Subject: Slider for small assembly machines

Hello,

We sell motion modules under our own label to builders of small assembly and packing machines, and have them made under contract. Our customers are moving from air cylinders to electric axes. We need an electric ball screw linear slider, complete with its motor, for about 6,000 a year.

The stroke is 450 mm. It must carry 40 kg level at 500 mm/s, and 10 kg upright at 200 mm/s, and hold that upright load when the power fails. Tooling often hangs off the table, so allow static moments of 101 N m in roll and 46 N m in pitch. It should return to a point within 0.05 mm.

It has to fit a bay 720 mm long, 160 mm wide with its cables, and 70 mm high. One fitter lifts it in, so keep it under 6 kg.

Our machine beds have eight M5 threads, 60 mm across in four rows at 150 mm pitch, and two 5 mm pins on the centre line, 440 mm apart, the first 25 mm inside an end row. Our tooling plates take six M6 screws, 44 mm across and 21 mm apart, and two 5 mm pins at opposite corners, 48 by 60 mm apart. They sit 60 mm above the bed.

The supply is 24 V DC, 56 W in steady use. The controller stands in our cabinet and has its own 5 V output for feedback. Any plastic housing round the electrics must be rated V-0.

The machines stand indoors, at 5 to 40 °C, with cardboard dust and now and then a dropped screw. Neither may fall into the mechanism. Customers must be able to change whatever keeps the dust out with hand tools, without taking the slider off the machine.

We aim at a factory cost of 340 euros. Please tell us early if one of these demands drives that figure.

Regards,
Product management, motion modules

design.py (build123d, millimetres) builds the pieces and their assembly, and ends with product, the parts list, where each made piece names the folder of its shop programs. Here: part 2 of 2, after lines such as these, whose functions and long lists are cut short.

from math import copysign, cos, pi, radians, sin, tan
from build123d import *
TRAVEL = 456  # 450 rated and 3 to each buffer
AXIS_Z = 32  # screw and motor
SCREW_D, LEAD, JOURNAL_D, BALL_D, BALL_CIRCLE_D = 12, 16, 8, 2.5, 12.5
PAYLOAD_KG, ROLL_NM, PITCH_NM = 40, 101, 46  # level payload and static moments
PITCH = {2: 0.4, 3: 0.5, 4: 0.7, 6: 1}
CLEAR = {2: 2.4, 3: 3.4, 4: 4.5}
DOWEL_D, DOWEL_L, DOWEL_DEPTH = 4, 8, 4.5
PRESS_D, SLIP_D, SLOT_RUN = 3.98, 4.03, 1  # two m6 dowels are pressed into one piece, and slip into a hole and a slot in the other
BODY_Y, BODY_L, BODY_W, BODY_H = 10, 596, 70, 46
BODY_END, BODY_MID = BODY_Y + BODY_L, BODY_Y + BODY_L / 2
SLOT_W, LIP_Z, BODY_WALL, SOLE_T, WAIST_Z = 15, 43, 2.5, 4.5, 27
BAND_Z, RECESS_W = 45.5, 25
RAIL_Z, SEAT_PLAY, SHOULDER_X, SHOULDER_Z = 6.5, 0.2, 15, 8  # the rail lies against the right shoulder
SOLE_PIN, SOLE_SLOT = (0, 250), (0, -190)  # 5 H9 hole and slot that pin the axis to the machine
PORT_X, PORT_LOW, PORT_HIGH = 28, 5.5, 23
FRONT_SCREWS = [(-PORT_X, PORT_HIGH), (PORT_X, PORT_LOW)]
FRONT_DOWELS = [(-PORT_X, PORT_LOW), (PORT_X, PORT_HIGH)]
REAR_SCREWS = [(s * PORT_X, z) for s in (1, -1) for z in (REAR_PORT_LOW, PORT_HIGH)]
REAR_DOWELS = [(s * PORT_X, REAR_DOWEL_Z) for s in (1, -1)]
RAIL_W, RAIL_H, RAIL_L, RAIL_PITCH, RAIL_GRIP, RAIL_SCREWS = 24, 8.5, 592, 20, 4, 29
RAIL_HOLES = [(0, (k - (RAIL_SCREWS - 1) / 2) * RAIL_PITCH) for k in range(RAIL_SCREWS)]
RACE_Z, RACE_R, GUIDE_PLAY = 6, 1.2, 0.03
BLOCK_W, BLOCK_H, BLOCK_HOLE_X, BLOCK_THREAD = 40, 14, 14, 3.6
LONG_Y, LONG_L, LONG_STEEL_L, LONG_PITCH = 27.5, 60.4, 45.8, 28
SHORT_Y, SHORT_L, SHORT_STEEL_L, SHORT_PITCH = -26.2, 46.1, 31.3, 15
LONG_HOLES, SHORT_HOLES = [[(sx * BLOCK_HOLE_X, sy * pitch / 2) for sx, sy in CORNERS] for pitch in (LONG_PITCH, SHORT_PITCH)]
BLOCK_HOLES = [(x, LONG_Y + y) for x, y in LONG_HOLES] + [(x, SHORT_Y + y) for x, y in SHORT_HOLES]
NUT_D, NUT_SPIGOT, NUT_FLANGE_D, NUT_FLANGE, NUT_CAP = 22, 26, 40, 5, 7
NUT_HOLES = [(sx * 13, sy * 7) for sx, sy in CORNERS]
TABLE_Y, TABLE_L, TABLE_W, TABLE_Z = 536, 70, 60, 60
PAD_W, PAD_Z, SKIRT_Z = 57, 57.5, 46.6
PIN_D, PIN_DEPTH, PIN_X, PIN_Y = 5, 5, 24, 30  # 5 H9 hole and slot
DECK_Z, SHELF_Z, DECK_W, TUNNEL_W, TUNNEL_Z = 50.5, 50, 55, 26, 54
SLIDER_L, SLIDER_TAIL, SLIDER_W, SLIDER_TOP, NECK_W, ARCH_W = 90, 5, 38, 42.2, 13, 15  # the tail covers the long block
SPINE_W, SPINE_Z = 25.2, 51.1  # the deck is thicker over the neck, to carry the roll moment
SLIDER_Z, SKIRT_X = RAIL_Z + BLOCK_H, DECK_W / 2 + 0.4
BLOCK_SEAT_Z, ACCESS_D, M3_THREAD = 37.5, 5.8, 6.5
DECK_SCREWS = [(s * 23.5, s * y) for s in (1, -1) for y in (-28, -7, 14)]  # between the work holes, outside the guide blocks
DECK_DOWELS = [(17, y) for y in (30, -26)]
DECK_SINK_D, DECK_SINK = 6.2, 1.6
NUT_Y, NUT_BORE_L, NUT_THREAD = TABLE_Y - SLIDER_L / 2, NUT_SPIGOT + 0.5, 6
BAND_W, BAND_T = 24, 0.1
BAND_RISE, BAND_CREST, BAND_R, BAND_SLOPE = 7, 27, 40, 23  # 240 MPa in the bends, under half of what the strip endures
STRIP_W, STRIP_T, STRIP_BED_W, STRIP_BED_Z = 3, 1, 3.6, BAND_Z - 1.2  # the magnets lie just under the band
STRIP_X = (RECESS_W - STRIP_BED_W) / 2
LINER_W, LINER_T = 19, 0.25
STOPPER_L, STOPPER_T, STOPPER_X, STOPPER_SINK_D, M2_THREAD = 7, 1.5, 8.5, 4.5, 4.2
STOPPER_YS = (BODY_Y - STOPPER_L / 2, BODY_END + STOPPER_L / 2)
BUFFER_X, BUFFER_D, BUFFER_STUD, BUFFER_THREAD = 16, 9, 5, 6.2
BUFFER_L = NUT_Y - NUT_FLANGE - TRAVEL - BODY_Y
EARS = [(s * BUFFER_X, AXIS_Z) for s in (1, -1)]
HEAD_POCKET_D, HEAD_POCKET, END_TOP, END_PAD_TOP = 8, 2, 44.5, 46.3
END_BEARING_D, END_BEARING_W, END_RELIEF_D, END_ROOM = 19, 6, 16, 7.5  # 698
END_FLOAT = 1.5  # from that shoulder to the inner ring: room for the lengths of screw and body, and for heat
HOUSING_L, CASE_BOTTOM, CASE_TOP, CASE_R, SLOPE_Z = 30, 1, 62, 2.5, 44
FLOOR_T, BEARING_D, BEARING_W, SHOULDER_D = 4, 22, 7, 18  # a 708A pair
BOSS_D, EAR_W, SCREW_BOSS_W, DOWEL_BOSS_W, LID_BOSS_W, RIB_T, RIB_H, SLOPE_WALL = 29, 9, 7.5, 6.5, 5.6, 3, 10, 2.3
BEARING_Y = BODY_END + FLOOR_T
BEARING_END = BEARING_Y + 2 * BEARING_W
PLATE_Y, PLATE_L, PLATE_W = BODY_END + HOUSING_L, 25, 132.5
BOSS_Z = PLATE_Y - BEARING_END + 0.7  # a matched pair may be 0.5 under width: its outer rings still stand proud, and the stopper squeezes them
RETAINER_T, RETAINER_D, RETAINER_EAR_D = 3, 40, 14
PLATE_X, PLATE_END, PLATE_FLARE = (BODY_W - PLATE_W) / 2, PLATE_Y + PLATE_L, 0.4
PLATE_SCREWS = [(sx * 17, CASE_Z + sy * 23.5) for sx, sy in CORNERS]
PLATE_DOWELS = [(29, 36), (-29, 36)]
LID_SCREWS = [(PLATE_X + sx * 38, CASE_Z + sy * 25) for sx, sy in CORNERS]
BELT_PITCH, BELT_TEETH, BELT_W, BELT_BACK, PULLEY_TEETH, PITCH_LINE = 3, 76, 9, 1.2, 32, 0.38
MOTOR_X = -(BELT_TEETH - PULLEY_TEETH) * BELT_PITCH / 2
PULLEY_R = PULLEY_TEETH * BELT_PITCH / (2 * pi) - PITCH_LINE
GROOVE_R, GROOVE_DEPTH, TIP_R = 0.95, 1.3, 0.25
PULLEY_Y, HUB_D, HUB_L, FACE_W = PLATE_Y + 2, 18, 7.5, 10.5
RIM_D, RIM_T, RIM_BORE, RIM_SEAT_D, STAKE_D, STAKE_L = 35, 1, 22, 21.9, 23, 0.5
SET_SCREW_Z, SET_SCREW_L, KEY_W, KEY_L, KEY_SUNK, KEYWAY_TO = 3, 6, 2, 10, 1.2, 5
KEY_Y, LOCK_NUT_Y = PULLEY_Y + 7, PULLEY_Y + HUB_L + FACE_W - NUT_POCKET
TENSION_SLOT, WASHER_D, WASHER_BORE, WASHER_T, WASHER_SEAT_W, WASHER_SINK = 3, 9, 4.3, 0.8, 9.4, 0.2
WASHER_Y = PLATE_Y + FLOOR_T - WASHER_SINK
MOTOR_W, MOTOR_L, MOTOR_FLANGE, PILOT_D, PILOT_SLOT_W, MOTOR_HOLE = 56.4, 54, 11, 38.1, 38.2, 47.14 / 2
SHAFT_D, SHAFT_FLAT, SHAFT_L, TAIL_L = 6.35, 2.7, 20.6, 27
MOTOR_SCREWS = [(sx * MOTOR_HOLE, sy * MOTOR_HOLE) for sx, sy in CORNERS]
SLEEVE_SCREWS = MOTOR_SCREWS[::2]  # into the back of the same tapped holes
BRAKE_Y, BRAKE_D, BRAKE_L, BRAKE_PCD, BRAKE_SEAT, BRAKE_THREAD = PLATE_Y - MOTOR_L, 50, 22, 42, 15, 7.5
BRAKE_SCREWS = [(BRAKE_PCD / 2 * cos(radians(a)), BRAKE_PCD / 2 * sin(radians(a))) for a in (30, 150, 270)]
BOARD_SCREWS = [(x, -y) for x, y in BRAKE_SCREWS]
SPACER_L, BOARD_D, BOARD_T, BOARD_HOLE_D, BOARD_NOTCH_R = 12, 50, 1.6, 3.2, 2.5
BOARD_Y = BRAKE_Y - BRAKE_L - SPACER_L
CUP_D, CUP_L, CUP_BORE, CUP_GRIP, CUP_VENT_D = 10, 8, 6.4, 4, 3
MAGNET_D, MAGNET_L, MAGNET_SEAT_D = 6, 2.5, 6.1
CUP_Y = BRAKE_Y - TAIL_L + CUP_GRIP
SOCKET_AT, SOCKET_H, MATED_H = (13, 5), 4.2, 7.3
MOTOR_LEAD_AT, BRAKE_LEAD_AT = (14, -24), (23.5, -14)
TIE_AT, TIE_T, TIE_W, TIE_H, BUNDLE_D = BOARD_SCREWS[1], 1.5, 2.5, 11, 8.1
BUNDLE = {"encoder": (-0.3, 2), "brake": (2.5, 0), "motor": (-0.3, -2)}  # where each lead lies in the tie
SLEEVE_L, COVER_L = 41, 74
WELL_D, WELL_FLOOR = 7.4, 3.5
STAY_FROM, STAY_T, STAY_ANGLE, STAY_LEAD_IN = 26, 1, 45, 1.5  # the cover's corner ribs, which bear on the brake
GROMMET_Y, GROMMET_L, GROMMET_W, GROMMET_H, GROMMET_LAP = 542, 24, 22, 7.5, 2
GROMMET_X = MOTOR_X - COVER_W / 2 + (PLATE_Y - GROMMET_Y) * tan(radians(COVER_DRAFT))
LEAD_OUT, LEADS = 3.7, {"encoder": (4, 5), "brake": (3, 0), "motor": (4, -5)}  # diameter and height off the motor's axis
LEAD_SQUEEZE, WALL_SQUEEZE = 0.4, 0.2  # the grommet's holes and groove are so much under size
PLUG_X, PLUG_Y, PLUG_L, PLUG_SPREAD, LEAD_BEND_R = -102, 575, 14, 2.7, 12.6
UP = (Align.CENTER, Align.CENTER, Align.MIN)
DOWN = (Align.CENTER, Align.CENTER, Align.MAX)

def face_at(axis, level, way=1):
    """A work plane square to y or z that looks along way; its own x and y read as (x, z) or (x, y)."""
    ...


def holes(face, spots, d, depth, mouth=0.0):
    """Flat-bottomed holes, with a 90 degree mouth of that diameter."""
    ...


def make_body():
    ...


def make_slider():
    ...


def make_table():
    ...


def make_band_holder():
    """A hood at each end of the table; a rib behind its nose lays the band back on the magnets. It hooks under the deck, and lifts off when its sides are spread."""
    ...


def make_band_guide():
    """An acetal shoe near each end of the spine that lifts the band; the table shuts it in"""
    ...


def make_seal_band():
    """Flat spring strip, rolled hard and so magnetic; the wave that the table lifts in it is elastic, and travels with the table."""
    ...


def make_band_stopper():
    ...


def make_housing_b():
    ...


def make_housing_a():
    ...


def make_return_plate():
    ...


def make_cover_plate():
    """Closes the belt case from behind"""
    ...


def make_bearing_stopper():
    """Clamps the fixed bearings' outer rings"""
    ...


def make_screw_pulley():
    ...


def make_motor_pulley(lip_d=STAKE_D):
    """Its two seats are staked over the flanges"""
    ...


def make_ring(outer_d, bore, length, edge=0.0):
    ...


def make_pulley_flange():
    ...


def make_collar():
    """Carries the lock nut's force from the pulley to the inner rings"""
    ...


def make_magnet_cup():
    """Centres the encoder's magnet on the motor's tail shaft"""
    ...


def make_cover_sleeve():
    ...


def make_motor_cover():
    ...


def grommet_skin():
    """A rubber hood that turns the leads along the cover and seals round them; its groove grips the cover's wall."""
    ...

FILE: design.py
def lead_holes(reach):
    with BuildPart() as pins:
        with BuildSketch(Plane.YZ.offset(GROMMET_L / 2 - 5)):
            for d, level in LEADS.values():
                with Locations((-level, LEAD_OUT)):
                    Circle((d - LEAD_SQUEEZE) / 2)
        extrude(amount=reach)
    return pins.part


def make_grommet():
    with BuildPart() as grommet:
        add(grommet_skin())
        with BuildSketch(Plane.XY.offset(-4)):
            RectangleRounded(GROMMET_L - 6.6, GROMMET_W - 6.6, 1)
        extrude(amount=4 + GROMMET_H - 1.4, taper=1, mode=Mode.SUBTRACT)
        add(lead_holes(6), mode=Mode.SUBTRACT)
    return grommet.part


def make_encoder_board():
    """Magnetic angle sensor underneath, line driver and socket on top"""
    with BuildPart() as board:
        Cylinder(BOARD_D / 2, BOARD_T, align=UP)
        holes(face_at("z", BOARD_T), BOARD_SCREWS, BOARD_HOLE_D, BOARD_T)
        with PolarLocations(BOARD_D / 2, 4, STAY_ANGLE):  # clear of the cover's ribs
            Cylinder(BOARD_NOTCH_R, BOARD_T, align=UP, mode=Mode.SUBTRACT)
    return board.part


# Bought units

def rail_section(play=0.0):
    with BuildSketch(Plane.XZ) as section:
        Rectangle(RAIL_W + 2 * play, RAIL_H + play, align=(Align.CENTER, Align.MIN))
        with Locations((0, RACE_Z)), GridLocations(RAIL_W, 0, 2, 1):
            Circle(RACE_R - play, mode=Mode.SUBTRACT)
    return section.sketch


def make_guide_rail():
    with BuildPart() as rail:
        extrude(rail_section(), RAIL_L / 2, both=True)
        holes(face_at("z", RAIL_H), RAIL_HOLES, CLEAR[4], RAIL_H)
        holes(face_at("z", RAIL_H), RAIL_HOLES, 8, RAIL_H - RAIL_GRIP)
    return rail.part


def make_guide_block(length, steel_length, spots):
    with BuildPart() as block:
        with Locations((0, 0, 3.4)):
            Box(BLOCK_W, steel_length, BLOCK_H - 3.4, align=UP)
            Box(BLOCK_W - 0.6, length, BLOCK_H - 3.9, align=UP)
        extrude(rail_section(GUIDE_PLAY), length, both=True, mode=Mode.SUBTRACT)
        holes(face_at("z", BLOCK_H), spots, 3, BLOCK_THREAD)
    return block.part


def make_ball_screw():
    """Rolled shaft with machined journals; z runs from the fixed bearings' shoulder toward the pulley."""
    far, nut, journal = BODY_Y + END_FLOAT - BEARING_Y, LOCK_NUT_Y - BEARING_Y, JOURNAL_D / 2
    tip = far - END_FLOAT - END_BEARING_W
    with BuildPart() as groove:  # one turn, right-handed
        with BuildLine():
            Helix(LEAD, LEAD, BALL_CIRCLE_D / 2)
        with BuildSketch(Plane.XZ), Locations((BALL_CIRCLE_D / 2, 0)):
            Circle(BALL_D / 2)
        sweep(is_frenet=True)
    with BuildPart() as screw:
        with BuildSketch(Plane.XZ):
            Polygon((0, tip), (journal - 0.5, tip), (journal, tip + 0.5), (journal, far), (journal + 1, far), (SCREW_D / 2, far + 1), (SCREW_D / 2, 0),
                    (journal, 0), (journal, nut + 5), (journal - 0.5, nut + 5.5), (0, nut + 5.5), align=None)
        revolve(axis=Axis.Z)
        with Locations([(0, 0, -2 - LEAD * k) for k in range(1, BODY_L // LEAD + 1)]):
            add(groove.part, mode=Mode.SUBTRACT)
        with BuildSketch(Plane((journal - KEY_SUNK, 0, KEY_Y - BEARING_Y), x_dir=(0, 0, 1), z_dir=(1, 0, 0))):
            SlotOverall(KEY_L, KEY_W)
        extrude(amount=KEY_W, mode=Mode.SUBTRACT)
    return screw.part


def make_ball_nut():
    with BuildPart() as nut:
        with Locations((0, 0, -NUT_SPIGOT)):
            add(make_ring(NUT_D - 0.03, SCREW_D + 0.1, NUT_SPIGOT + NUT_FLANGE + NUT_CAP, 0.5))
        with BuildSketch():
            Circle(NUT_FLANGE_D / 2)
            Rectangle(NUT_FLANGE_D + 1, 20, mode=Mode.INTERSECT)
            Circle(NUT_D / 2 - 1, mode=Mode.SUBTRACT)
        extrude(amount=NUT_FLANGE)
        holes(face_at("z", NUT_FLANGE), NUT_HOLES, CLEAR[3], NUT_FLANGE)
    return nut.part


def make_key():
    with BuildPart() as key:
        with BuildSketch():
            SlotOverall(KEY_L, KEY_W, rotation=90)
        extrude(amount=KEY_W)
    return key.part


def make_belt():
    tooth = PULLEY_R - GROOVE_DEPTH + GROOVE_R
    with BuildPart() as belt:
        with BuildSketch():
            SlotCenterToCenter(-MOTOR_X, 2 * (PULLEY_R + BELT_BACK))
            SlotCenterToCenter(-MOTOR_X, 2 * PULLEY_R, mode=Mode.SUBTRACT)
            with GridLocations(BELT_PITCH, 2 * tooth, (BELT_TEETH - PULLEY_TEETH) // 2 - 1, 2):
                Circle(GROOVE_R - 0.08)
            for s in (1, -1):
                with Locations((s * MOTOR_X / 2, 0)), PolarLocations(tooth, PULLEY_TEETH // 2 + 1, s * 90, 180, endpoint=True):
                    Circle(GROOVE_R - 0.08)
        extrude(amount=BELT_W / 2, both=True)
    return belt.part


def make_motor_stator():
    with BuildPart() as stator:
        with BuildSketch():
            RectangleRounded(MOTOR_W, MOTOR_W, 4.6)
        extrude(amount=MOTOR_FLANGE)
        for start, end, width in ((MOTOR_FLANGE, MOTOR_L - MOTOR_FLANGE, 55), (MOTOR_L - MOTOR_FLANGE, MOTOR_L, 55.5)):  # stack, rear bell
            with BuildSketch(Plane.XY.offset(start)):
                Rectangle(width, width)
                with GridLocations(MOTOR_W, MOTOR_W, 2, 2):
                    RectangleRounded(20.6, 20.6, 5.6, mode=Mode.SUBTRACT)
            extrude(amount=end - start)
        Cylinder(PILOT_D / 2, 1.6, align=DOWN)
        Cylinder(SHAFT_D / 2 + 0.02, 3 * MOTOR_L, mode=Mode.SUBTRACT)
        with Locations((0, 0, MOTOR_L / 2)):
            Cylinder(17.7, 34, mode=Mode.SUBTRACT)
        holes(face_at("z", MOTOR_FLANGE), MOTOR_SCREWS, 4, MOTOR_FLANGE)
        holes(face_at("z", MOTOR_L), BRAKE_SCREWS, 3, BRAKE_THREAD)
    return stator.part


def make_motor_rotor():
    with BuildPart() as rotor:
        with Locations((0, 0, -SHAFT_L)):
            Cylinder(SHAFT_D / 2 - 0.005, SHAFT_L + MOTOR_L + TAIL_L, align=UP)
        chamfer(rotor.edges().filter_by(GeomType.CIRCLE), 0.3)
        with Locations((0, 0, MOTOR_L / 2)):
            Cylinder(17.5, 32)
        with Locations((0, 0, -2.5)), PolarLocations(SHAFT_FLAT + 1, 2, 0, 180):  # flats for the pulley's set screws
            Box(2, SHAFT_D, SHAFT_L, align=DOWN, mode=Mode.SUBTRACT)
        with Locations((SHAFT_FLAT + 1, 0, MOTOR_L + 0.2)):  # flat for the brake's hub
            Box(2, SHAFT_D, TAIL_L, align=UP, mode=Mode.SUBTRACT)
    return rotor.part


def make_brake_field():
    with BuildPart() as field:
        add(make_ring(BRAKE_D, 15, BRAKE_L, 0.5))
        with Locations((0, 0, 2.5)):
            Cylinder(18.5, 3.2, align=UP, mode=Mode.SUBTRACT)
        with Locations((*BRAKE_LEAD_AT, BRAKE_SEAT)):  # lead outlet
            Cylinder(3, 6, align=DOWN)
        holes(face_at("z", BRAKE_L), BRAKE_SCREWS, CLEAR[3], BRAKE_L)
        holes(face_at("z", BRAKE_L), BRAKE_SCREWS, ACCESS_D, BRAKE_L - BRAKE_SEAT)
        holes(face_at("z", BRAKE_L), BOARD_SCREWS, 3, BRAKE_THREAD)
    return field.part


def make_brake_disc():
    with BuildPart() as disc:
        with Locations((0, 0, 0.5)):
            Cylinder(7, 10, align=UP)
        with Locations((0, 0, 2.6)):
            Cylinder(18, 3, align=UP)
        with BuildSketch():
            Circle(SHAFT_D / 2 + 0.01)
            with Locations((SHAFT_FLAT + 1.01, 0)):
                Rectangle(2, SHAFT_D, mode=Mode.SUBTRACT)
        extrude(amount=BRAKE_L, mode=Mode.SUBTRACT)
    return disc.part


def make_seal_magnet():
    with BuildPart() as strip:
        Box(STRIP_W, BODY_L - 1, STRIP_T, align=UP)
    return strip.part


def make_band_liner():
    """Slip tape on the tunnel's roof, where the band bows up between its guides."""
    with BuildPart() as liner:
        Box(LINER_W, TABLE_L - 2, LINER_T, align=DOWN)
    return liner.part


def make_buffer():
    """Hard urethane on a steel stud. A pair gives 5.8 mm before anything else meets, and takes about 8.2 J at 2.8 kN."""
    with BuildPart() as buffer:
        Cylinder(BUFFER_D / 2, BUFFER_L, align=UP)
        fillet(buffer.edges().group_by(Axis.Z)[-1], 0.5)
        Cylinder(2, BUFFER_STUD, align=DOWN)
    return buffer.part


def make_board_socket():
    with BuildPart() as socket:
        Box(4.3, 10.8, SOCKET_H, align=UP)
        with Locations((0, 0, 1)):
            Box(3, 8.8, SOCKET_H, align=UP, mode=Mode.SUBTRACT)
    return socket.part


def make_board_plug():
    with BuildPart() as plug:
        with Locations((0, 0, MATED_H)):
            Box(3.04, 8.8, MATED_H - 1, align=DOWN)
            Box(4.2, 8.8, MATED_H - SOCKET_H, align=DOWN)
    return plug.part


def make_lead_tie():
    """Its eyelet lies under a board screw; drawn tight round the three leads, it takes their pull."""
    reach = -TIE_AT[1]
    with BuildPart() as tie:
        with BuildSketch():
            Circle(3.4)
            Rectangle(4.6, reach, align=(Align.CENTER, Align.MIN))
            Circle(BOARD_HOLE_D / 2, mode=Mode.SUBTRACT)
        extrude(amount=TIE_T)
        with Locations((0, reach)):
            Box(4.6, 4.6, TIE_H - BUNDLE_D / 2 - 0.2, align=UP)
        with BuildSketch(Plane.YZ), Locations((reach, TIE_H)):
            Circle(BUNDLE_D / 2 + 1)
            Circle(BUNDLE_D / 2, mode=Mode.SUBTRACT)
        extrude(amount=TIE_W / 2, both=True)
    return tie.part


def make_plug(ways):
    """Latched two-row plug of 3 mm pitch."""
    width = 1.5 * ways + 0.9
    with BuildPart() as plug:
        Box(width, 8.3, PLUG_L, align=DOWN)
        with Locations((0, 4.9, 0)):
            Box(min(width, 5.6), 1.5, PLUG_L, align=DOWN)
        for z, length in ((0, 4.5), (-10.5, 2.5)):  # thumb pad and hook of the latch
            with Locations((0, 6.6, z)):
                Box(min(width, 5.6), 2, length, align=DOWN)
        with Locations((0, 0, -PLUG_L)), GridLocations(3, 3, ways // 2, 2):
            Box(2.2, 2.2, 6, align=UP, mode=Mode.SUBTRACT)
    return plug.part


# Standard parts

HEADS = {"ISO4762": {3: (5.5, 3, 2.5), 4: (7, 4, 3)}, "ISO7380": {3: (5.7, 1.65, 2), 4: (7.6, 2.2, 2.5)},
         "ISO10642": {2: (4.48, 1.24, 1.3)}}  # across, high, socket


def make_screw(kind, d, length):
    across, high, socket = HEADS[kind][d]
    r, head, top = d / 2, across / 2, 0 if kind == "ISO10642" else high
    with BuildPart() as screw:
        with BuildSketch(Plane.XZ):
            with BuildLine():
                Polyline((0, top), (0, -length), (r - 0.12 * d, -length), (r, 0.12 * d - length), (r, top - high), (head, 0))
                if kind == "ISO10642":
                    Line((head, 0), (0, 0))
                elif kind == "ISO4762":
                    Polyline((head, 0), (head, 0.9 * high), (0.9 * head, high), (0, high))
                else:
                    rim, crown = 0.15, 0.42
                    Line((head, 0), (head, rim * high))
                    RadiusArc((head, rim * high), (crown * head, high), -1.1 * head)
                    Line((crown * head, high), (0, high))
            make_face()
        revolve(axis=Axis.Z)
        with BuildSketch(Plane.XY.offset(top)):
            RegularPolygon(socket / 2, 6, major_radius=False)
        extrude(amount=-0.55 * high, mode=Mode.SUBTRACT)
    return screw.part


def make_set_screw():
    with BuildPart() as screw:
        Cylinder(1.5, SET_SCREW_L, align=DOWN)
        chamfer(screw.edges().group_by(Axis.Z)[0], 0.36)
        with BuildSketch():
            RegularPolygon(0.75, 6, major_radius=False)
        extrude(amount=-1.6, mode=Mode.SUBTRACT)
    return screw.part


def make_lock_nut():
    with BuildPart() as nut:
        with BuildSketch():
            RegularPolygon(6.5, 6, major_radius=False)
            Circle(JOURNAL_D / 2, mode=Mode.SUBTRACT)
        extrude(amount=4)
    return nut.part


def make_pin(d, length, edge):
    with BuildPart() as pin:
        Cylinder(d / 2, length, align=UP)
        chamfer(pin.edges().filter_by(GeomType.CIRCLE), edge)
    return pin.part


def forward(x, y, z):
    """A place whose z points along the body, away from the drive end."""
    return Location((x, y, z), (90, 0, 0))


def rearward(x, y, z):
    return Location((x, y, z), (-90, 0, 0))


def downward(x, y, z):
    return Location((x, y, z), (180, 0, 0))


def each(name, count):
    return [f"{name}-{k + 1}" for k in range(count)]


def thread(d, start, end, male=False, pitch=None):
    return {"male": male, "d": d, "pitch": pitch or PITCH[d], "from": list(start), "to": list(end)}


def dowelled(spots):
    return [{"at": list(spot), "size": "H7", "position": 0.06} for spot in spots]


def placed(spots, band=0.03):
    return [{"at": list(spot), "place": band} for spot in spots]


def hole_and_slot(spots, z):
    """A dowel hole, and the flanks of a slot along x."""
    hole, (x, y) = spots
    return dowelled([(*hole, z)]) + placed([(x, y + s * SLIP_D / 2, z) for s in (1, -1)])


def lead(name, at, start_y):
    """From its outlet round the end of the motor cover, through the tie, out through the grommet and back along the cover to its plug."""
    d, level = LEADS[name]
    x, z, out_x, out_z, bend = MOTOR_X + at[0], AXIS_Z + at[1], GROMMET_X - LEAD_OUT, AXIS_Z + level, LEAD_BEND_R
    turn_y, hood_y = BOARD_Y - BOARD_T - MATED_H, GROMMET_Y + GROMMET_L / 2
    tied = Vector(MOTOR_X + TIE_AT[0], BOARD_Y - BOARD_T - TIE_H, AXIS_Z) + Vector(0, *BUNDLE[name])
    across = Vector(tied.X + bend / 2 - x, 0, tied.Z - z).normalized()
    points = [((x, start_y, z), (0, -1, 0))]
    if start_y > turn_y:
        turn_y += 4
        points.append(((x, turn_y, z), (0, -1, 0)))
    points += [((x + bend * across.X, turn_y - bend, z + bend * across.Z), tuple(across)),
               (tuple(tied), (-1, 0, 0)),
               ((out_x, hood_y - 3, out_z), (0, 1, 0)),
               ((out_x, hood_y - 0.5, out_z), (0, 1, 0)),
               ((PLUG_X, PLUG_Y, AXIS_Z + PLUG_SPREAD * level), (0, 1, 0))]
    return {"d": d, "finish": "black rubber", "through": [["frame", list(p), list(way)] for p, way in points]}


if __name__ == "__main__":
    holder, shoe, stopper, strip, flange = make_band_holder(), make_band_guide(), make_band_stopper(), make_seal_magnet(), make_pulley_flange()
    outer_ring, inner_ring = make_ring(BEARING_D, 13, BEARING_W, 0.3), make_ring(12.5, JOURNAL_D, BEARING_W)
    buffer, spacer, dowel = make_buffer(), make_ring(6, BOARD_HOLE_D, SPACER_L), make_pin(DOWEL_D, DOWEL_L, 0.4)
    m4x10, m4x12, m4x8 = [make_screw("ISO4762", 4, length) for length in (10, 12, 8)]
    m3x20, m3x10 = [make_screw("ISO4762", 3, length) for length in (20, 10)]
    end_screw, button_screw, set_screw = make_screw("ISO7380", 4, 16), make_screw("ISO7380", 3, 8), make_set_screw()
    band_screw = make_screw("ISO10642", 2, 5)
    washer = make_ring(WASHER_D, WASHER_BORE, WASHER_T)

    assembly = Compound(children=[
        Location((0, BODY_MID, 0)) * make_body(),  # Body-1
        *[Location((s * STRIP_X, BODY_MID, STRIP_BED_Z)) * strip for s in (1, -1)],  # Seal magnet
        Location((0, BODY_MID, RAIL_Z)) * make_guide_rail(),  # Guide rail-1
        *[Location((x, BODY_MID + y, RAIL_Z + RAIL_GRIP)) * m4x10 for x, y in RAIL_HOLES],  # Rail screw, thread lock
        Location((0, TABLE_Y + LONG_Y, RAIL_Z)) * make_guide_block(LONG_L, LONG_STEEL_L, LONG_HOLES),  # Guide block-1
        Location((0, TABLE_Y + SHORT_Y, RAIL_Z)) * make_guide_block(SHORT_L, SHORT_STEEL_L, SHORT_HOLES),  # Short guide block-1
        Location((0, TABLE_Y, 0)) * make_slider(),  # Slider-1
        *[Location((x, TABLE_Y + y, BLOCK_SEAT_Z)) * m3x20 for x, y in BLOCK_HOLES],  # Block screw, thread lock
        *[Location((x, TABLE_Y + y, SKIRT_Z)) * dowel for x, y in DECK_DOWELS],  # Table dowel
        *[Location((0, TABLE_Y + s * BAND_CREST, SPINE_Z)) * shoe for s in (1, -1)],  # Band guide
        Location((0, TABLE_Y, 0)) * make_table(),  # Table-1
        Location((0, TABLE_Y, TUNNEL_Z)) * make_band_liner(),  # Band liner-1
        *[downward(x, TABLE_Y + y, SKIRT_Z + DECK_SINK) * button_screw for x, y in DECK_SCREWS],  # Table screw, thread lock
        *[Location((0, TABLE_Y + s * TABLE_L / 2, SKIRT_Z), (0, 0, 90 - 90 * s)) * holder for s in (1, -1)],  # Band holder
        rearward(0, BEARING_Y, AXIS_Z) * make_ball_screw(),  # Ball screw-1
        forward(0, NUT_Y, AXIS_Z) * make_ball_nut(),  # Ball nut-1
        *[forward(x, NUT_Y - NUT_FLANGE, AXIS_Z + z) * m3x10 for x, z in NUT_HOLES],  # Nut screw, thread lock
        *[rearward(x, BODY_END - DOWEL_L / 2, z) * dowel for x, z in REAR_DOWELS],  # Housing dowel
        forward(0, PLATE_Y, 0) * make_housing_a(),  # Housing A-1
        *[rearward(0, BEARING_Y + k * BEARING_W, AXIS_Z) * outer_ring for k in (0, 1)],  # Fixed bearing outer ring
        *[rearward(0, BEARING_Y + k * BEARING_W, AXIS_Z) * inner_ring for k in (0, 1)],  # Fixed bearing inner ring
        rearward(0, BEARING_END, AXIS_Z) * make_bearing_stopper(),  # Bearing stopper-1
        *[rearward(x, BEARING_END + RETAINER_T, z) * m4x10 for x, z in EARS],  # Stopper screw, thread lock
        *[forward(x, BODY_END, z) * buffer for x, z in EARS],  # Rear buffer
        *[rearward(x, BEARING_Y, z) * m4x12 for x, z in REAR_SCREWS],  # Housing screw
        *[rearward(x, BODY_Y - DOWEL_L / 2, z) * dowel for x, z in FRONT_DOWELS],  # End dowel
        forward(0, BODY_Y, 0) * make_housing_b(),  # Housing B-1
        forward(0, BODY_Y, AXIS_Z) * make_ring(END_BEARING_D, 12, END_BEARING_W, 0.3),  # End bearing outer ring-1
        forward(0, BODY_Y, AXIS_Z) * make_ring(11.5, JOURNAL_D, END_BEARING_W),  # End bearing inner ring-1
        *[rearward(x, BODY_Y, z) * buffer for x, z in EARS],  # Front buffer
        *[forward(x, HEAD_POCKET, z) * end_screw for x, z in FRONT_SCREWS],  # End screw
        *[rearward(x, PLATE_Y - DOWEL_L / 2, z) * dowel for x, z in PLATE_DOWELS],  # Plate dowel
        forward(0, PLATE_END, 0) * make_return_plate(),  # Return plate-1
        *[rearward(x, PLATE_Y + FLOOR_T, z) * m4x12 for x, z in PLATE_SCREWS],  # Plate screw
        rearward(0, BEARING_END, AXIS_Z) * make_collar(),  # Collar-1
        Location((JOURNAL_D / 2 - KEY_SUNK, KEY_Y, AXIS_Z), (0, 90, 0)) * make_key(),  # Key-1
        rearward(0, PULLEY_Y, AXIS_Z) * make_screw_pulley(),  # Screw pulley-1
        rearward(0, LOCK_NUT_Y, AXIS_Z) * make_lock_nut(),  # Lock nut, thread lock-1
        forward(MOTOR_X, PLATE_Y, AXIS_Z) * make_motor_stator(),  # Motor stator-1
        forward(MOTOR_X, PLATE_Y, AXIS_Z) * make_motor_rotor(),  # Motor rotor-1
        *[rearward(MOTOR_X + x, WASHER_Y, AXIS_Z + z) * washer for x, z in MOTOR_SCREWS],  # Motor washer
        *[rearward(MOTOR_X + x, WASHER_Y + WASHER_T, AXIS_Z + z) * m4x10 for x, z in MOTOR_SCREWS],  # Motor screw, thread lock
        rearward(MOTOR_X, PULLEY_Y, AXIS_Z) * make_motor_pulley(),  # Motor pulley-1
        *[rearward(MOTOR_X, PULLEY_Y + HUB_L + y, AXIS_Z) * flange for y in (-RIM_T, FACE_W)],  # Pulley flange
        Location((MOTOR_X + SHAFT_FLAT + SET_SCREW_L, PULLEY_Y + SET_SCREW_Z, AXIS_Z), (0, 90, 0)) * set_screw,  # Set screw, thread lock-1
        Location((MOTOR_X, PULLEY_Y + SET_SCREW_Z, AXIS_Z + SHAFT_FLAT + SET_SCREW_L)) * set_screw,  # Set screw, thread lock-2
        rearward(MOTOR_X / 2, PULLEY_Y + HUB_L + FACE_W / 2, AXIS_Z) * make_belt(),  # Belt-1
        forward(MOTOR_X, BRAKE_Y, AXIS_Z) * make_brake_field(),  # Brake field-1
        forward(MOTOR_X, BRAKE_Y, AXIS_Z) * make_brake_disc(),  # Brake disc-1
        *[forward(MOTOR_X + x, BRAKE_Y - BRAKE_SEAT, AXIS_Z + z) * m3x20 for x, z in BRAKE_SCREWS],  # Brake screw, thread lock
        forward(MOTOR_X, CUP_Y, AXIS_Z) * make_magnet_cup(),  # Magnet cup-1
        forward(MOTOR_X, CUP_Y - CUP_L + MAGNET_L, AXIS_Z) * make_pin(MAGNET_D, MAGNET_L, 0.2),  # Encoder magnet-1
        *[forward(MOTOR_X + x, BRAKE_Y - BRAKE_L, AXIS_Z + z) * spacer for x, z in BOARD_SCREWS],  # Board spacer
        forward(MOTOR_X, BOARD_Y, AXIS_Z) * make_encoder_board(),  # Encoder board-1
        forward(MOTOR_X + TIE_AT[0], BOARD_Y - BOARD_T, AXIS_Z + TIE_AT[1]) * make_lead_tie(),  # Lead tie-1
        *[forward(MOTOR_X + x, BOARD_Y - BOARD_T - (TIE_T if (x, z) == TIE_AT else 0), AXIS_Z + z) * m3x20 for x, z in BOARD_SCREWS],  # Board screw, thread lock
        forward(MOTOR_X + SOCKET_AT[0], BOARD_Y - BOARD_T, AXIS_Z + SOCKET_AT[1]) * make_board_socket(),  # Board socket-1
        forward(MOTOR_X + SOCKET_AT[0], BOARD_Y - BOARD_T, AXIS_Z + SOCKET_AT[1]) * make_board_plug(),  # Board plug-1
        forward(MOTOR_X, PLATE_Y, AXIS_Z) * make_cover_sleeve(),  # Cover sleeve-1
        *[forward(MOTOR_X + x, PLATE_Y - MOTOR_FLANGE - WELL_FLOOR, AXIS_Z + z) * m4x8 for x, z in SLEEVE_SCREWS],  # Sleeve screw, nylon patch
        forward(MOTOR_X, PLATE_Y - SLEEVE_L, AXIS_Z) * make_motor_cover(),  # Motor cover-1
        Location(Plane((GROMMET_X, GROMMET_Y, AXIS_Z), x_dir=(0, 1, 0), z_dir=(-1, 0, 0))) * make_grommet(),  # Grommet-1
        forward(PLUG_X, PLUG_Y, AXIS_Z + PLUG_SPREAD * LEADS["encoder"][1]) * make_plug(6),  # Encoder plug-1
        forward(PLUG_X, PLUG_Y, AXIS_Z + PLUG_SPREAD * LEADS["brake"][1]) * make_plug(2),  # Brake plug-1
        forward(PLUG_X, PLUG_Y, AXIS_Z + PLUG_SPREAD * LEADS["motor"][1]) * make_plug(4),  # Motor plug-1
        forward(0, PLATE_END, 0) * make_cover_plate(),  # Cover plate-1
        *[rearward(x, PLATE_END, z) * button_screw for x, z in LID_SCREWS],  # Cover screw
        Location((0, TABLE_Y, BAND_Z)) * make_seal_band(),  # Seal band-1
        *[Location((0, y, BAND_Z + BAND_T)) * stopper for y in STOPPER_YS],  # Band stopper
        *[Location((s * STOPPER_X, y, BAND_Z + BAND_T + STOPPER_T)) * band_screw for y in STOPPER_YS for s in (1, -1)],  # Band screw
    ])

    GUIDE = "miniature linear ball guide MGW12, matched blocks MGW12H and MGW12C, rail 592 long with holes at 20 pitch"  # drilled to order
    BALL_SCREW = "rolled ball screw 12 x 16, C7, with flanged nut and machined ends"  # made to order
    MOTOR = "hybrid stepper motor NEMA 23, 56.4 x 54, double shaft, 24 V 2.8 A 50 W, 1.2 N m"
    BRAKE = "spring-applied power-off brake 50 x 22, 24 V 6 W, 0.8 N m"  # three times what the 10 kg upright payload asks
    FIXED_BEARING = "angular contact ball bearing 708A, 8 x 22 x 7, of a preloaded pair"
    WEIGHT = round(PAYLOAD_KG * 9.81)
    ANODISED, CASE_PAINT, COVER_WHITE = "#d8d9db anodised aluminium", "#9a9b9d paint", "#fafafa plastic"
    ABOVE, BELOW, FRONT, REAR, LEFT, RIGHT = [0, 0, 1], [0, 0, -1], [0, -1, 0], [0, 1, 0], [-1, 0, 0], [1, 0, 0]

    product = {
        "name": "Electric ball screw linear slider, size 32, stroke 450, parallel step motor with brake",
        "yearly": 6000,
        "pieces": {
            "Body": {"folder": "body", "material": "aluminium 6063-T6", "finish": ANODISED},
            "Slider": {"folder": "slider", "material": "aluminium 6061-T6", "finish": ANODISED},
            "Table": {"folder": "table", "material": "aluminium 6061-T6", "finish": ANODISED},
            "Band holder": {"folder": "band_holder", "material": "acetal (POM)", "finish": "#dcdcdc plastic"},
            "Band guide": {"folder": "band_guide", "material": "acetal (POM)", "finish": "white plastic"},
            "Seal band": {"folder": "seal_band", "material": "stainless spring steel 301", "finish": "#8c8d8f stainless steel", "flexible": True},
            "Band stopper": {"folder": "band_stopper", "material": "stainless steel 304", "finish": "stainless steel"},
            "Housing A": {"folder": "housing_a", "material": "aluminium A380", "finish": CASE_PAINT},
            "Housing B": {"folder": "housing_b", "material": "aluminium A380", "finish": CASE_PAINT},
            "Return plate": {"folder": "return_plate", "material": "aluminium A380", "finish": CASE_PAINT},
            "Cover plate": {"folder": "cover_plate", "material": "aluminium 5052-H32", "finish": CASE_PAINT},
            "Bearing stopper": {"folder": "bearing_stopper", "material": "structural steel S355", "finish": "zinc steel"},
            "Collar": {"folder": "collar", "material": "stainless steel 303", "finish": "stainless steel"},
            "Screw pulley": {"folder": "screw_pulley", "material": "aluminium 6061-T6", "finish": ANODISED},
            "Motor pulley": {"folder": "motor_pulley", "material": "aluminium 6061-T6", "finish": ANODISED, "set": True},
            "Pulley flange": {"folder": "pulley_flange", "material": "aluminium 5052-H32", "finish": "aluminium"},
            "Magnet cup": {"folder": "magnet_cup", "material": "brass C360", "finish": "brass"},
            "Encoder board": {"folder": "encoder_board", "material": "FR4", "finish": "green plastic"},
            "Cover sleeve": {"folder": "cover_sleeve", "material": "PC-ABS V0", "finish": COVER_WHITE},
            "Motor cover": {"folder": "motor_cover", "material": "PC-ABS V0", "finish": COVER_WHITE},
            "Grommet": {"folder": "grommet", "material": "rubber NBR", "finish": "dark grey rubber"},
            "Guide rail": {"bought": GUIDE, "material": "bearing steel 100Cr6", "finish": "steel", "grams": 855},
            "Guide block": {"bought": GUIDE, "material": "bearing steel 100Cr6", "finish": "steel", "grams": 103,
                            "threads": [thread(3, (x, y, BLOCK_H), (x, y, BLOCK_H - BLOCK_THREAD)) for x, y in LONG_HOLES]},
            "Short guide block": {"bought": GUIDE, "material": "bearing steel 100Cr6", "finish": "steel", "grams": 71,
                                  "threads": [thread(3, (x, y, BLOCK_H), (x, y, BLOCK_H - BLOCK_THREAD)) for x, y in SHORT_HOLES]},
            "Ball screw": {"bought": BALL_SCREW, "material": "hardened shaft steel", "finish": "steel", "grams": 513,
                           "threads": [thread(JOURNAL_D, (0, 0, LOCK_NUT_Y - BEARING_Y + 5.5), (0, 0, LOCK_NUT_Y - BEARING_Y - 2), True, 1)]},
            "Ball nut": {"bought": BALL_SCREW, "material": "bearing steel 100Cr6", "finish": "steel", "grams": 90},
            "Motor stator": {"bought": MOTOR, "material": "steel", "finish": "black paint", "grams": 500,
                             "threads": [thread(4, (x, y, 0), (x, y, MOTOR_FLANGE)) for x, y in MOTOR_SCREWS]
                             + [thread(3, (x, y, MOTOR_L), (x, y, MOTOR_L - BRAKE_THREAD)) for x, y in BRAKE_SCREWS]},
            "Motor rotor": {"bought": MOTOR, "material": "steel", "finish": "steel", "grams": 200},
            "Brake field": {"bought": BRAKE, "material": "steel", "finish": "zinc steel", "grams": 260,
                            "threads": [thread(3, (x, y, BRAKE_L), (x, y, BRAKE_L - BRAKE_THREAD)) for x, y in BOARD_SCREWS]},
            "Brake disc": {"bought": BRAKE, "material": "steel", "finish": "blackened steel", "grams": 20},
            "Belt": {"bought": "timing belt HTD 228-3M-9", "material": "rubber CR", "finish": "black rubber", "grams": 5},
            "Seal magnet": {"bought": "flexible magnetic strip 3 x 1", "material": "rubber", "finish": "black rubber", "grams": 6},
            "Band liner": {"bought": "self-adhesive nylon wear tape 19 x 0.25", "material": "PA6", "finish": "white plastic", "grams": 0.3},
            **{name: {"bought": "urethane buffer 9 x 20, 60 Shore D, with steel stud M4 x 5", "material": "TPU", "finish": "black rubber", "grams": 2,
                      "threads": [thread(4, (0, 0, 0), (0, 0, -BUFFER_STUD), True)]} for name in ("Rear buffer", "Front buffer")},
            "Key": {"bought": "parallel key DIN 6885 A 2 x 2 x 10", "material": "steel C45", "finish": "steel", "grams": 0.3},
            "Board spacer": {"bought": "aluminium spacer 6 x 3.2 x 12", "material": "aluminium 6061-T6", "finish": "aluminium", "grams": 0.7},
            "Board socket": {"bought": "JST GH 6-way header BM06B-GHS", "material": "PA6", "finish": "white plastic", "grams": 0.3},
            "Board plug": {"bought": "JST GH 6-way plug GHR-06V", "material": "PA6", "finish": "white plastic", "grams": 0.2},
            "Lead tie": {"bought": "nylon tie 2.5 x 110 with M3 screw eyelet", "material": "PA6", "finish": "white plastic", "grams": 0.3},
            "Encoder plug": {"bought": "Micro-Fit 3.0 plug, 6-way, 5 A", "material": "PA6", "finish": "dark grey plastic", "grams": 1.5},
            "Brake plug": {"bought": "Micro-Fit 3.0 plug, 2-way, 5 A", "material": "PA6", "finish": "dark grey plastic", "grams": 0.7},
            "Motor plug": {"bought": "Micro-Fit 3.0 plug, 4-way, 5 A", "material": "PA6", "finish": "dark grey plastic", "grams": 1.1},
            "Fixed bearing outer ring": {"bought": FIXED_BEARING, "material": "bearing steel 100Cr6", "finish": "steel", "grams": 8},
            "Fixed bearing inner ring": {"bought": FIXED_BEARING, "material": "bearing steel 100Cr6", "finish": "steel", "grams": 4},
            "End bearing outer ring": {"bought": "BEARING 698"},
            "End bearing inner ring": {"bought": "BEARING 698"},
            "Encoder magnet": {"bought": "diametrically magnetised disc magnet 6 x 2.5, NdFeB N35SH, 150 C", "material": "NdFeB", "finish": "chrome", "grams": 0.5},
            "Lock nut, thread lock": {"bought": "ISO4035 M8x1"},
            "Set screw, thread lock": {"bought": "ISO4026 M3x6"},
            **{name: {"bought": "ISO2338 4x8"} for name in ("Table dowel", "Housing dowel", "End dowel", "Plate dowel")},
            **{name: {"bought": "ISO4762 M4x10"} for name in ("Rail screw, thread lock", "Stopper screw, thread lock", "Motor screw, thread lock")},
            **{name: {"bought": "ISO4762 M4x12"} for name in ("Housing screw", "Plate screw")},
            **{name: {"bought": "ISO4762 M3x20"} for name in ("Block screw, thread lock", "Brake screw, thread lock", "Board screw, thread lock")},
            "Sleeve screw, nylon patch": {"bought": "ISO4762 M4x8"},
            "Nut screw, thread lock": {"bought": "ISO4762 M3x10"},
            "End screw": {"bought": "ISO7380 M4x16", "finish": "zinc steel"},  # class 10.9: the buffers pull 3.7 kN on the upper one, half its proof load
            "Cover screw": {"bought": "ISO7380 M3x8", "finish": "stainless steel"},
            "Table screw, thread lock": {"bought": "ISO7380 M3x8"},
            "Band screw": {"bought": "ISO10642 M2x5", "finish": "stainless steel"},
            "Motor washer": {"bought": "ISO7089 M4"},
        },
        "bodies": {
            "frame": ["Body-1"],
            "table": ["Guide block-1", "Short guide block-1", "Slider-1", "Table-1", "Band liner-1", "Ball nut-1", *each("Block screw, thread lock", 8), *each("Table dowel", 2),
                      *each("Band guide", 2), *each("Table screw, thread lock", 6), *each("Band holder", 2), *each("Nut screw, thread lock", 4)],
            "screw": ["Ball screw-1", *each("Fixed bearing inner ring", 2), "End bearing inner ring-1", "Collar-1", "Key-1", "Screw pulley-1", "Lock nut, thread lock-1"],
            "rotor": ["Motor rotor-1", "Motor pulley-1", *each("Pulley flange", 2), *each("Set screw, thread lock", 2), "Brake disc-1", "Magnet cup-1", "Encoder magnet-1"],
        },
        "joins": [
            *[[copy, "Body-1", "glue"] for copy in each("Seal magnet", 2)],
            *[[copy, "Body-1", "press"] for copy in each("Housing dowel", 2) + each("End dowel", 2)],
            *[[copy, "Slider-1", "press"] for copy in each("Table dowel", 2)],
            *[[copy, "Slider-1", "snap"] for copy in each("Band holder", 2)],
            *[[copy, "Housing A-1", "press"] for copy in each("Plate dowel", 2)],
            *[["Motor pulley-1", copy, "stake"] for copy in each("Pulley flange", 2)],
            ["End bearing outer ring-1", "Housing B-1", "press"],
            ["Band liner-1", "Table-1", "glue"],
            ["Magnet cup-1", "Motor rotor-1", "glue"],
            ["Encoder magnet-1", "Magnet cup-1", "glue"],
            ["Board socket-1", "Encoder board-1", "solder"],
            ["Board plug-1", "Board socket-1", "press"],  # it latches, and comes out by hand
            ["Motor cover-1", "Cover sleeve-1", "snap"],
            ["Grommet-1", "Motor cover-1", "snap"],
        ],
        "joints": [
            {"name": "stroke", "type": "slide", "on": "frame", "moves": "table", "at": [0, TABLE_Y, RAIL_Z + RACE_Z], "axis": FRONT, "range": [0, TRAVEL]},
            {"name": "screw", "type": "hinge", "on": "frame", "moves": "screw", "at": [0, BEARING_Y + BEARING_W, AXIS_Z], "axis": REAR},
            {"name": "rotor", "type": "hinge", "on": "frame", "moves": "rotor", "at": [MOTOR_X, PLATE_Y, AXIS_Z], "axis": REAR},
        ],
        "stops": [{"joint": "stroke", "at": 0, "between": ["Slider-1", "Rear buffer-1"]},
                  {"joint": "stroke", "at": TRAVEL, "between": ["Ball nut-1", "Front buffer-1"]}],
        "couples": [{"follows": "screw", "drive": "stroke", "ratio": 360 / LEAD, "between": ["Ball screw-1", "Ball nut-1"], "unit": True},
                    {"follows": "rotor", "drive": "screw", "between": ["Motor pulley-1", "Screw pulley-1"], "belt": "Belt-1"}],
        # 0.55 N m running and 1.0 N m at a crawl, through the 1:1 belt and the 16 mm lead at 87 %.
        # A step motor's torque falls with speed: the rated force holds to about 200 mm/s, and about 80 N is left at full speed
        "drives": [{"joint": "stroke", "by": ["Motor stator-1", "Motor rotor-1"], "rated": 188, "peak": 340, "speed": 500, "brake": True}],
        "tools": [{"on": "Table-1", "at": [0, TABLE_Y, TABLE_Z], "payload_kg": PAYLOAD_KG}],  # level; 10 kg upright
        # Only guides, holders and liner touch the band; the slider passes under the wave that they carry along
        "bends": [["Seal band-1", copy] for copy in ["Slider-1", *each("Band guide", 2), *each("Band holder", 2)]],

        # The controller stands in a cabinet and is left out; its stop button cuts the 24 V motor rail, which also drops the brake.
        # 24 V motor rail, 2 A mean and 5 A peak: two H bridges, 2.8 A a phase -> Motor plug -> motor lead, 4 x 0.5 mm2 -> phases A and B.
        # 24 V brake output with freewheel diode, 0.25 A -> Brake plug -> brake lead, 2 x 0.2 mm2 -> brake coil.
        # 5 V encoder rail, 0.15 A, and the RS-422 inputs A and B -> Encoder plug -> encoder lead, 3 screened pairs -> Board plug -> Encoder board.
        "cables": [lead("motor", MOTOR_LEAD_AT, BRAKE_Y), lead("brake", BRAKE_LEAD_AT, BRAKE_Y - BRAKE_SEAT), lead("encoder", SOCKET_AT, BOARD_Y - BOARD_T - MATED_H)],
        "order": [
            {"put": ["Body-1"]},
            {"put": each("Seal magnet", 2), "from": ABOVE, "travel": 10},
            {"put": each("Housing dowel", 2), "from": REAR, "travel": 15},
            {"put": each("End dowel", 2), "from": FRONT, "travel": 15},
            {"put": ["Guide rail-1"], "from": FRONT, "travel": BODY_L},
            {"put": each("Rail screw, thread lock", RAIL_SCREWS), "from": ABOVE, "travel": 50},  # 2.4 N m, with the rail pushed against its datum
            {"group": "lined table", "steps": [
                {"put": ["Table-1"]},
                {"put": ["Band liner-1"], "from": BELOW, "travel": 15}]},
            {"group": "carriage", "steps": [
                {"put": ["Slider-1"]},
                {"put": each("Table dowel", 2), "from": ABOVE, "travel": 15},
                {"put": ["Guide block-1", "Short guide block-1"], "from": BELOW, "travel": 15},
                {"put": each("Block screw, thread lock", 8), "from": ABOVE, "travel": 45},  # with both blocks pushed against the datum shoulder
                {"put": each("Band guide", 2), "from": ABOVE, "travel": 15},
                {"put": ["@lined table"], "from": ABOVE, "travel": 20},
                {"put": each("Table screw, thread lock", 6), "from": BELOW, "travel": 50},
                {"put": ["Ball screw-1", "Ball nut-1"], "from": FRONT, "travel": 180}]},
            {"put": ["@carriage"], "from": REAR, "travel": 620},
            {"group": "fixed end", "steps": [
                {"put": ["Housing A-1"]},
                {"put": ["Fixed bearing outer ring-1", "Fixed bearing inner ring-1"], "from": REAR, "travel": 30},
                {"put": ["Fixed bearing outer ring-2", "Fixed bearing inner ring-2"], "from": REAR, "travel": 30},
                {"put": ["Bearing stopper-1"], "from": REAR, "travel": 20},
                {"put": each("Stopper screw, thread lock", 2), "from": REAR, "travel": 25},  # 0.9 N m
                {"put": each("Rear buffer", 2), "from": FRONT, "travel": 15}]},
            {"put": ["@fixed end"], "from": REAR, "travel": 75},
            {"put": each("Housing screw", 4), "from": REAR, "travel": 45},
            # The carriage is run to the open end, and a gauge on the end dowels centres the journal: the nut is tightened where the screw holds it.
            {"put": each("Nut screw, thread lock", 4), "from": FRONT, "travel": BODY_L},
            {"group": "free end", "steps": [
                {"put": ["Housing B-1"]},
                {"put": ["End bearing outer ring-1", "End bearing inner ring-1"], "from": REAR, "travel": 15},
                {"put": each("Front buffer", 2), "from": REAR, "travel": 15}]},
            {"put": ["@free end"], "from": FRONT, "travel": 30},
            {"put": each("End screw", 2), "from": FRONT, "travel": 25},
            {"put": ["Collar-1", *each("Plate dowel", 2)], "from": REAR, "travel": 40},
            {"put": ["Key-1"], "from": RIGHT, "travel": 10},
            {"put": ["Return plate-1"], "from": REAR, "travel": 30},
            {"put": each("Plate screw", 4), "from": REAR, "travel": 40},
            {"put": ["Screw pulley-1"], "from": REAR, "travel": 30},
            {"put": ["Lock nut, thread lock-1"], "from": REAR, "travel": 15},
            {"group": "flanged pulley", "steps": [
                {"put": ["Motor pulley-1"]},
                {"put": ["Pulley flange-1"], "from": FRONT, "travel": 15},
                {"put": ["Pulley flange-2"], "from": REAR, "travel": 15}]},
            {"group": "encoder", "steps": [
                {"put": ["Encoder board-1"]},
                {"put": ["Board socket-1"], "from": FRONT, "travel": 10}]},
            {"group": "motor", "steps": [
                {"put": ["Motor stator-1", "Motor rotor-1"]},
                {"put": ["@flanged pulley"], "from": REAR, "travel": 25},
                {"put": ["Set screw, thread lock-1"], "from": RIGHT, "travel": 30},
                {"put": ["Set screw, thread lock-2"], "from": ABOVE, "travel": 30},
                {"put": ["Brake field-1", "Brake disc-1"], "from": FRONT, "travel": 35},
                {"put": each("Brake screw, thread lock", 3), "from": FRONT, "travel": 35},
                {"put": ["Magnet cup-1"], "from": FRONT, "travel": 10},
                {"put": ["Encoder magnet-1"], "from": FRONT, "travel": 10},
                {"put": each("Board spacer", 3), "from": FRONT, "travel": 15},
                {"put": ["@encoder"], "from": FRONT, "travel": 15},
                {"put": ["Lead tie-1"], "from": FRONT, "travel": 10},
                {"put": each("Board screw, thread lock", 3), "from": FRONT, "travel": 30},
                {"put": ["Board plug-1"], "from": FRONT, "travel": 10}]},
            {"put": ["@motor"], "path": [[0, -25, 0], [-40, 0, 0]]},
            {"put": ["Belt-1"], "in_place": "wound"},  # a closed loop, slipped over the plain pulley with the motor slid inward
            {"put": each("Motor washer", 4), "from": REAR, "travel": 30},
            {"put": each("Motor screw, thread lock", 4), "from": REAR, "travel": 35},  # 1.5 N m, with the motor pulled outward by 70 N
            {"put": ["Cover sleeve-1"], "from": FRONT, "travel": 105},
            {"put": each("Sleeve screw, nylon patch", 2), "from": FRONT, "travel": 100},  # 0.25 N m, on plastic
            {"group": "cover", "steps": [
                {"put": ["Motor cover-1"]},
                {"put": ["Grommet-1"], "from": LEFT, "travel": 10}]},
            {"put": ["@cover"], "from": FRONT, "travel": 65},  # the leads are drawn through the grommet; in service it folds through its window, and the plugs follow
            {"put": ["Encoder plug-1", "Brake plug-1", "Motor plug-1"], "from": LEFT, "travel": 15},  # pushed onto the crimped ends of their leads
            {"put": ["Cover plate-1"], "from": REAR, "travel": 10},
            {"put": each("Cover screw", 4), "from": REAR, "travel": 15},
            {"put": ["Seal band-1"], "in_place": "threaded"},
            {"put": each("Band holder", 2), "from": ABOVE, "travel": 20},
            {"put": each("Band stopper", 2), "from": ABOVE, "travel": 20},
            {"put": each("Band screw", 4), "from": ABOVE, "travel": 25},
        ],
        "show": [{"move": {"stroke": 453}, "seconds": 1.8}, {"move": {"stroke": 303}, "seconds": 0.9}, {"move": {"stroke": 153}, "seconds": 0.9},
                 {"move": {"stroke": 378}, "seconds": 1}, {"move": {"stroke": 0}, "seconds": 1.5}],
        "carries": [{"on": ["Table-1"], "newtons": WEIGHT}],
        "tolerances": {  # H7 is the band above each hole's size as drawn
            "Body": {"datums": [[RAIL_W / 4, 0, RAIL_Z], [RAIL_W / 2, 0, SHOULDER_Z - 0.5], [PORT_X, BODY_L / 2, SOLE_T / 2]],
                     "features": dowelled([(x, 2 - BODY_L / 2, z) for x, z in FRONT_DOWELS] + [(x, BODY_L / 2 - 2, z) for x, z in REAR_DOWELS])
                     + [{"at": [*SOLE_PIN, 2], "size": "H9", "position": 0.1}] + placed([(s * PIN_D / 2, SOLE_SLOT[1], 2) for s in (1, -1)], 0.05)},
            "Slider": {"datums": [[BLOCK_HOLE_X, 0, SLIDER_Z], [BLOCK_W / 2, LONG_Y, SLIDER_Z - 1], [BUFFER_X, -SLIDER_L / 2, AXIS_Z]],
                       "features": dowelled([(x, y, DECK_Z - 2) for x, y in DECK_DOWELS]) + [{"at": [0, 10 - SLIDER_L / 2, AXIS_Z], "size": "H9", "position": 0.1}]},
            "Table": {"features": dowelled([(*DECK_DOWELS[0], DECK_Z + 2)]) + placed([(x + s * SLIP_D / 2, y, DECK_Z + 2) for x, y in DECK_DOWELS[1:] for s in (1, -1)])},
            "Housing A": {"features": dowelled([(x, y, 2) for x, y in PLATE_DOWELS] + [(0, AXIS_Z, BOSS_Z + BEARING_W)]) + hole_and_slot(REAR_DOWELS, HOUSING_L - 2)
                          + placed([(0, AXIS_Z - BOSS_D / 2 + 2, BOSS_Z), (0, AXIS_Z - BEARING_D / 2 + 1, HOUSING_L - FLOOR_T)], 0.05)},
            "Housing B": {"features": hole_and_slot(FRONT_DOWELS, 2) + [{"at": [0, AXIS_Z, 2], "size": "JS7", "position": 0.06}]},
            "Return plate": {"features": hole_and_slot(PLATE_DOWELS, PLATE_L - 2)},
        },
        "stands": False,
        "mounted": ["Body-1"],
        "spec": {"grams": 5165, "volts": 24, "watts": 56, "mates": [["Table-1", "M6"]],
                 "loads": [{"on": "Table-1", "newtons": WEIGHT, "way": BELOW, "at": [round(1000 * roll / WEIGHT), TABLE_Y - round(1000 * pitch / WEIGHT), TABLE_Z]}
                           for roll, pitch in ((ROLL_NM, 0), (0, PITCH_NM))]},
    }
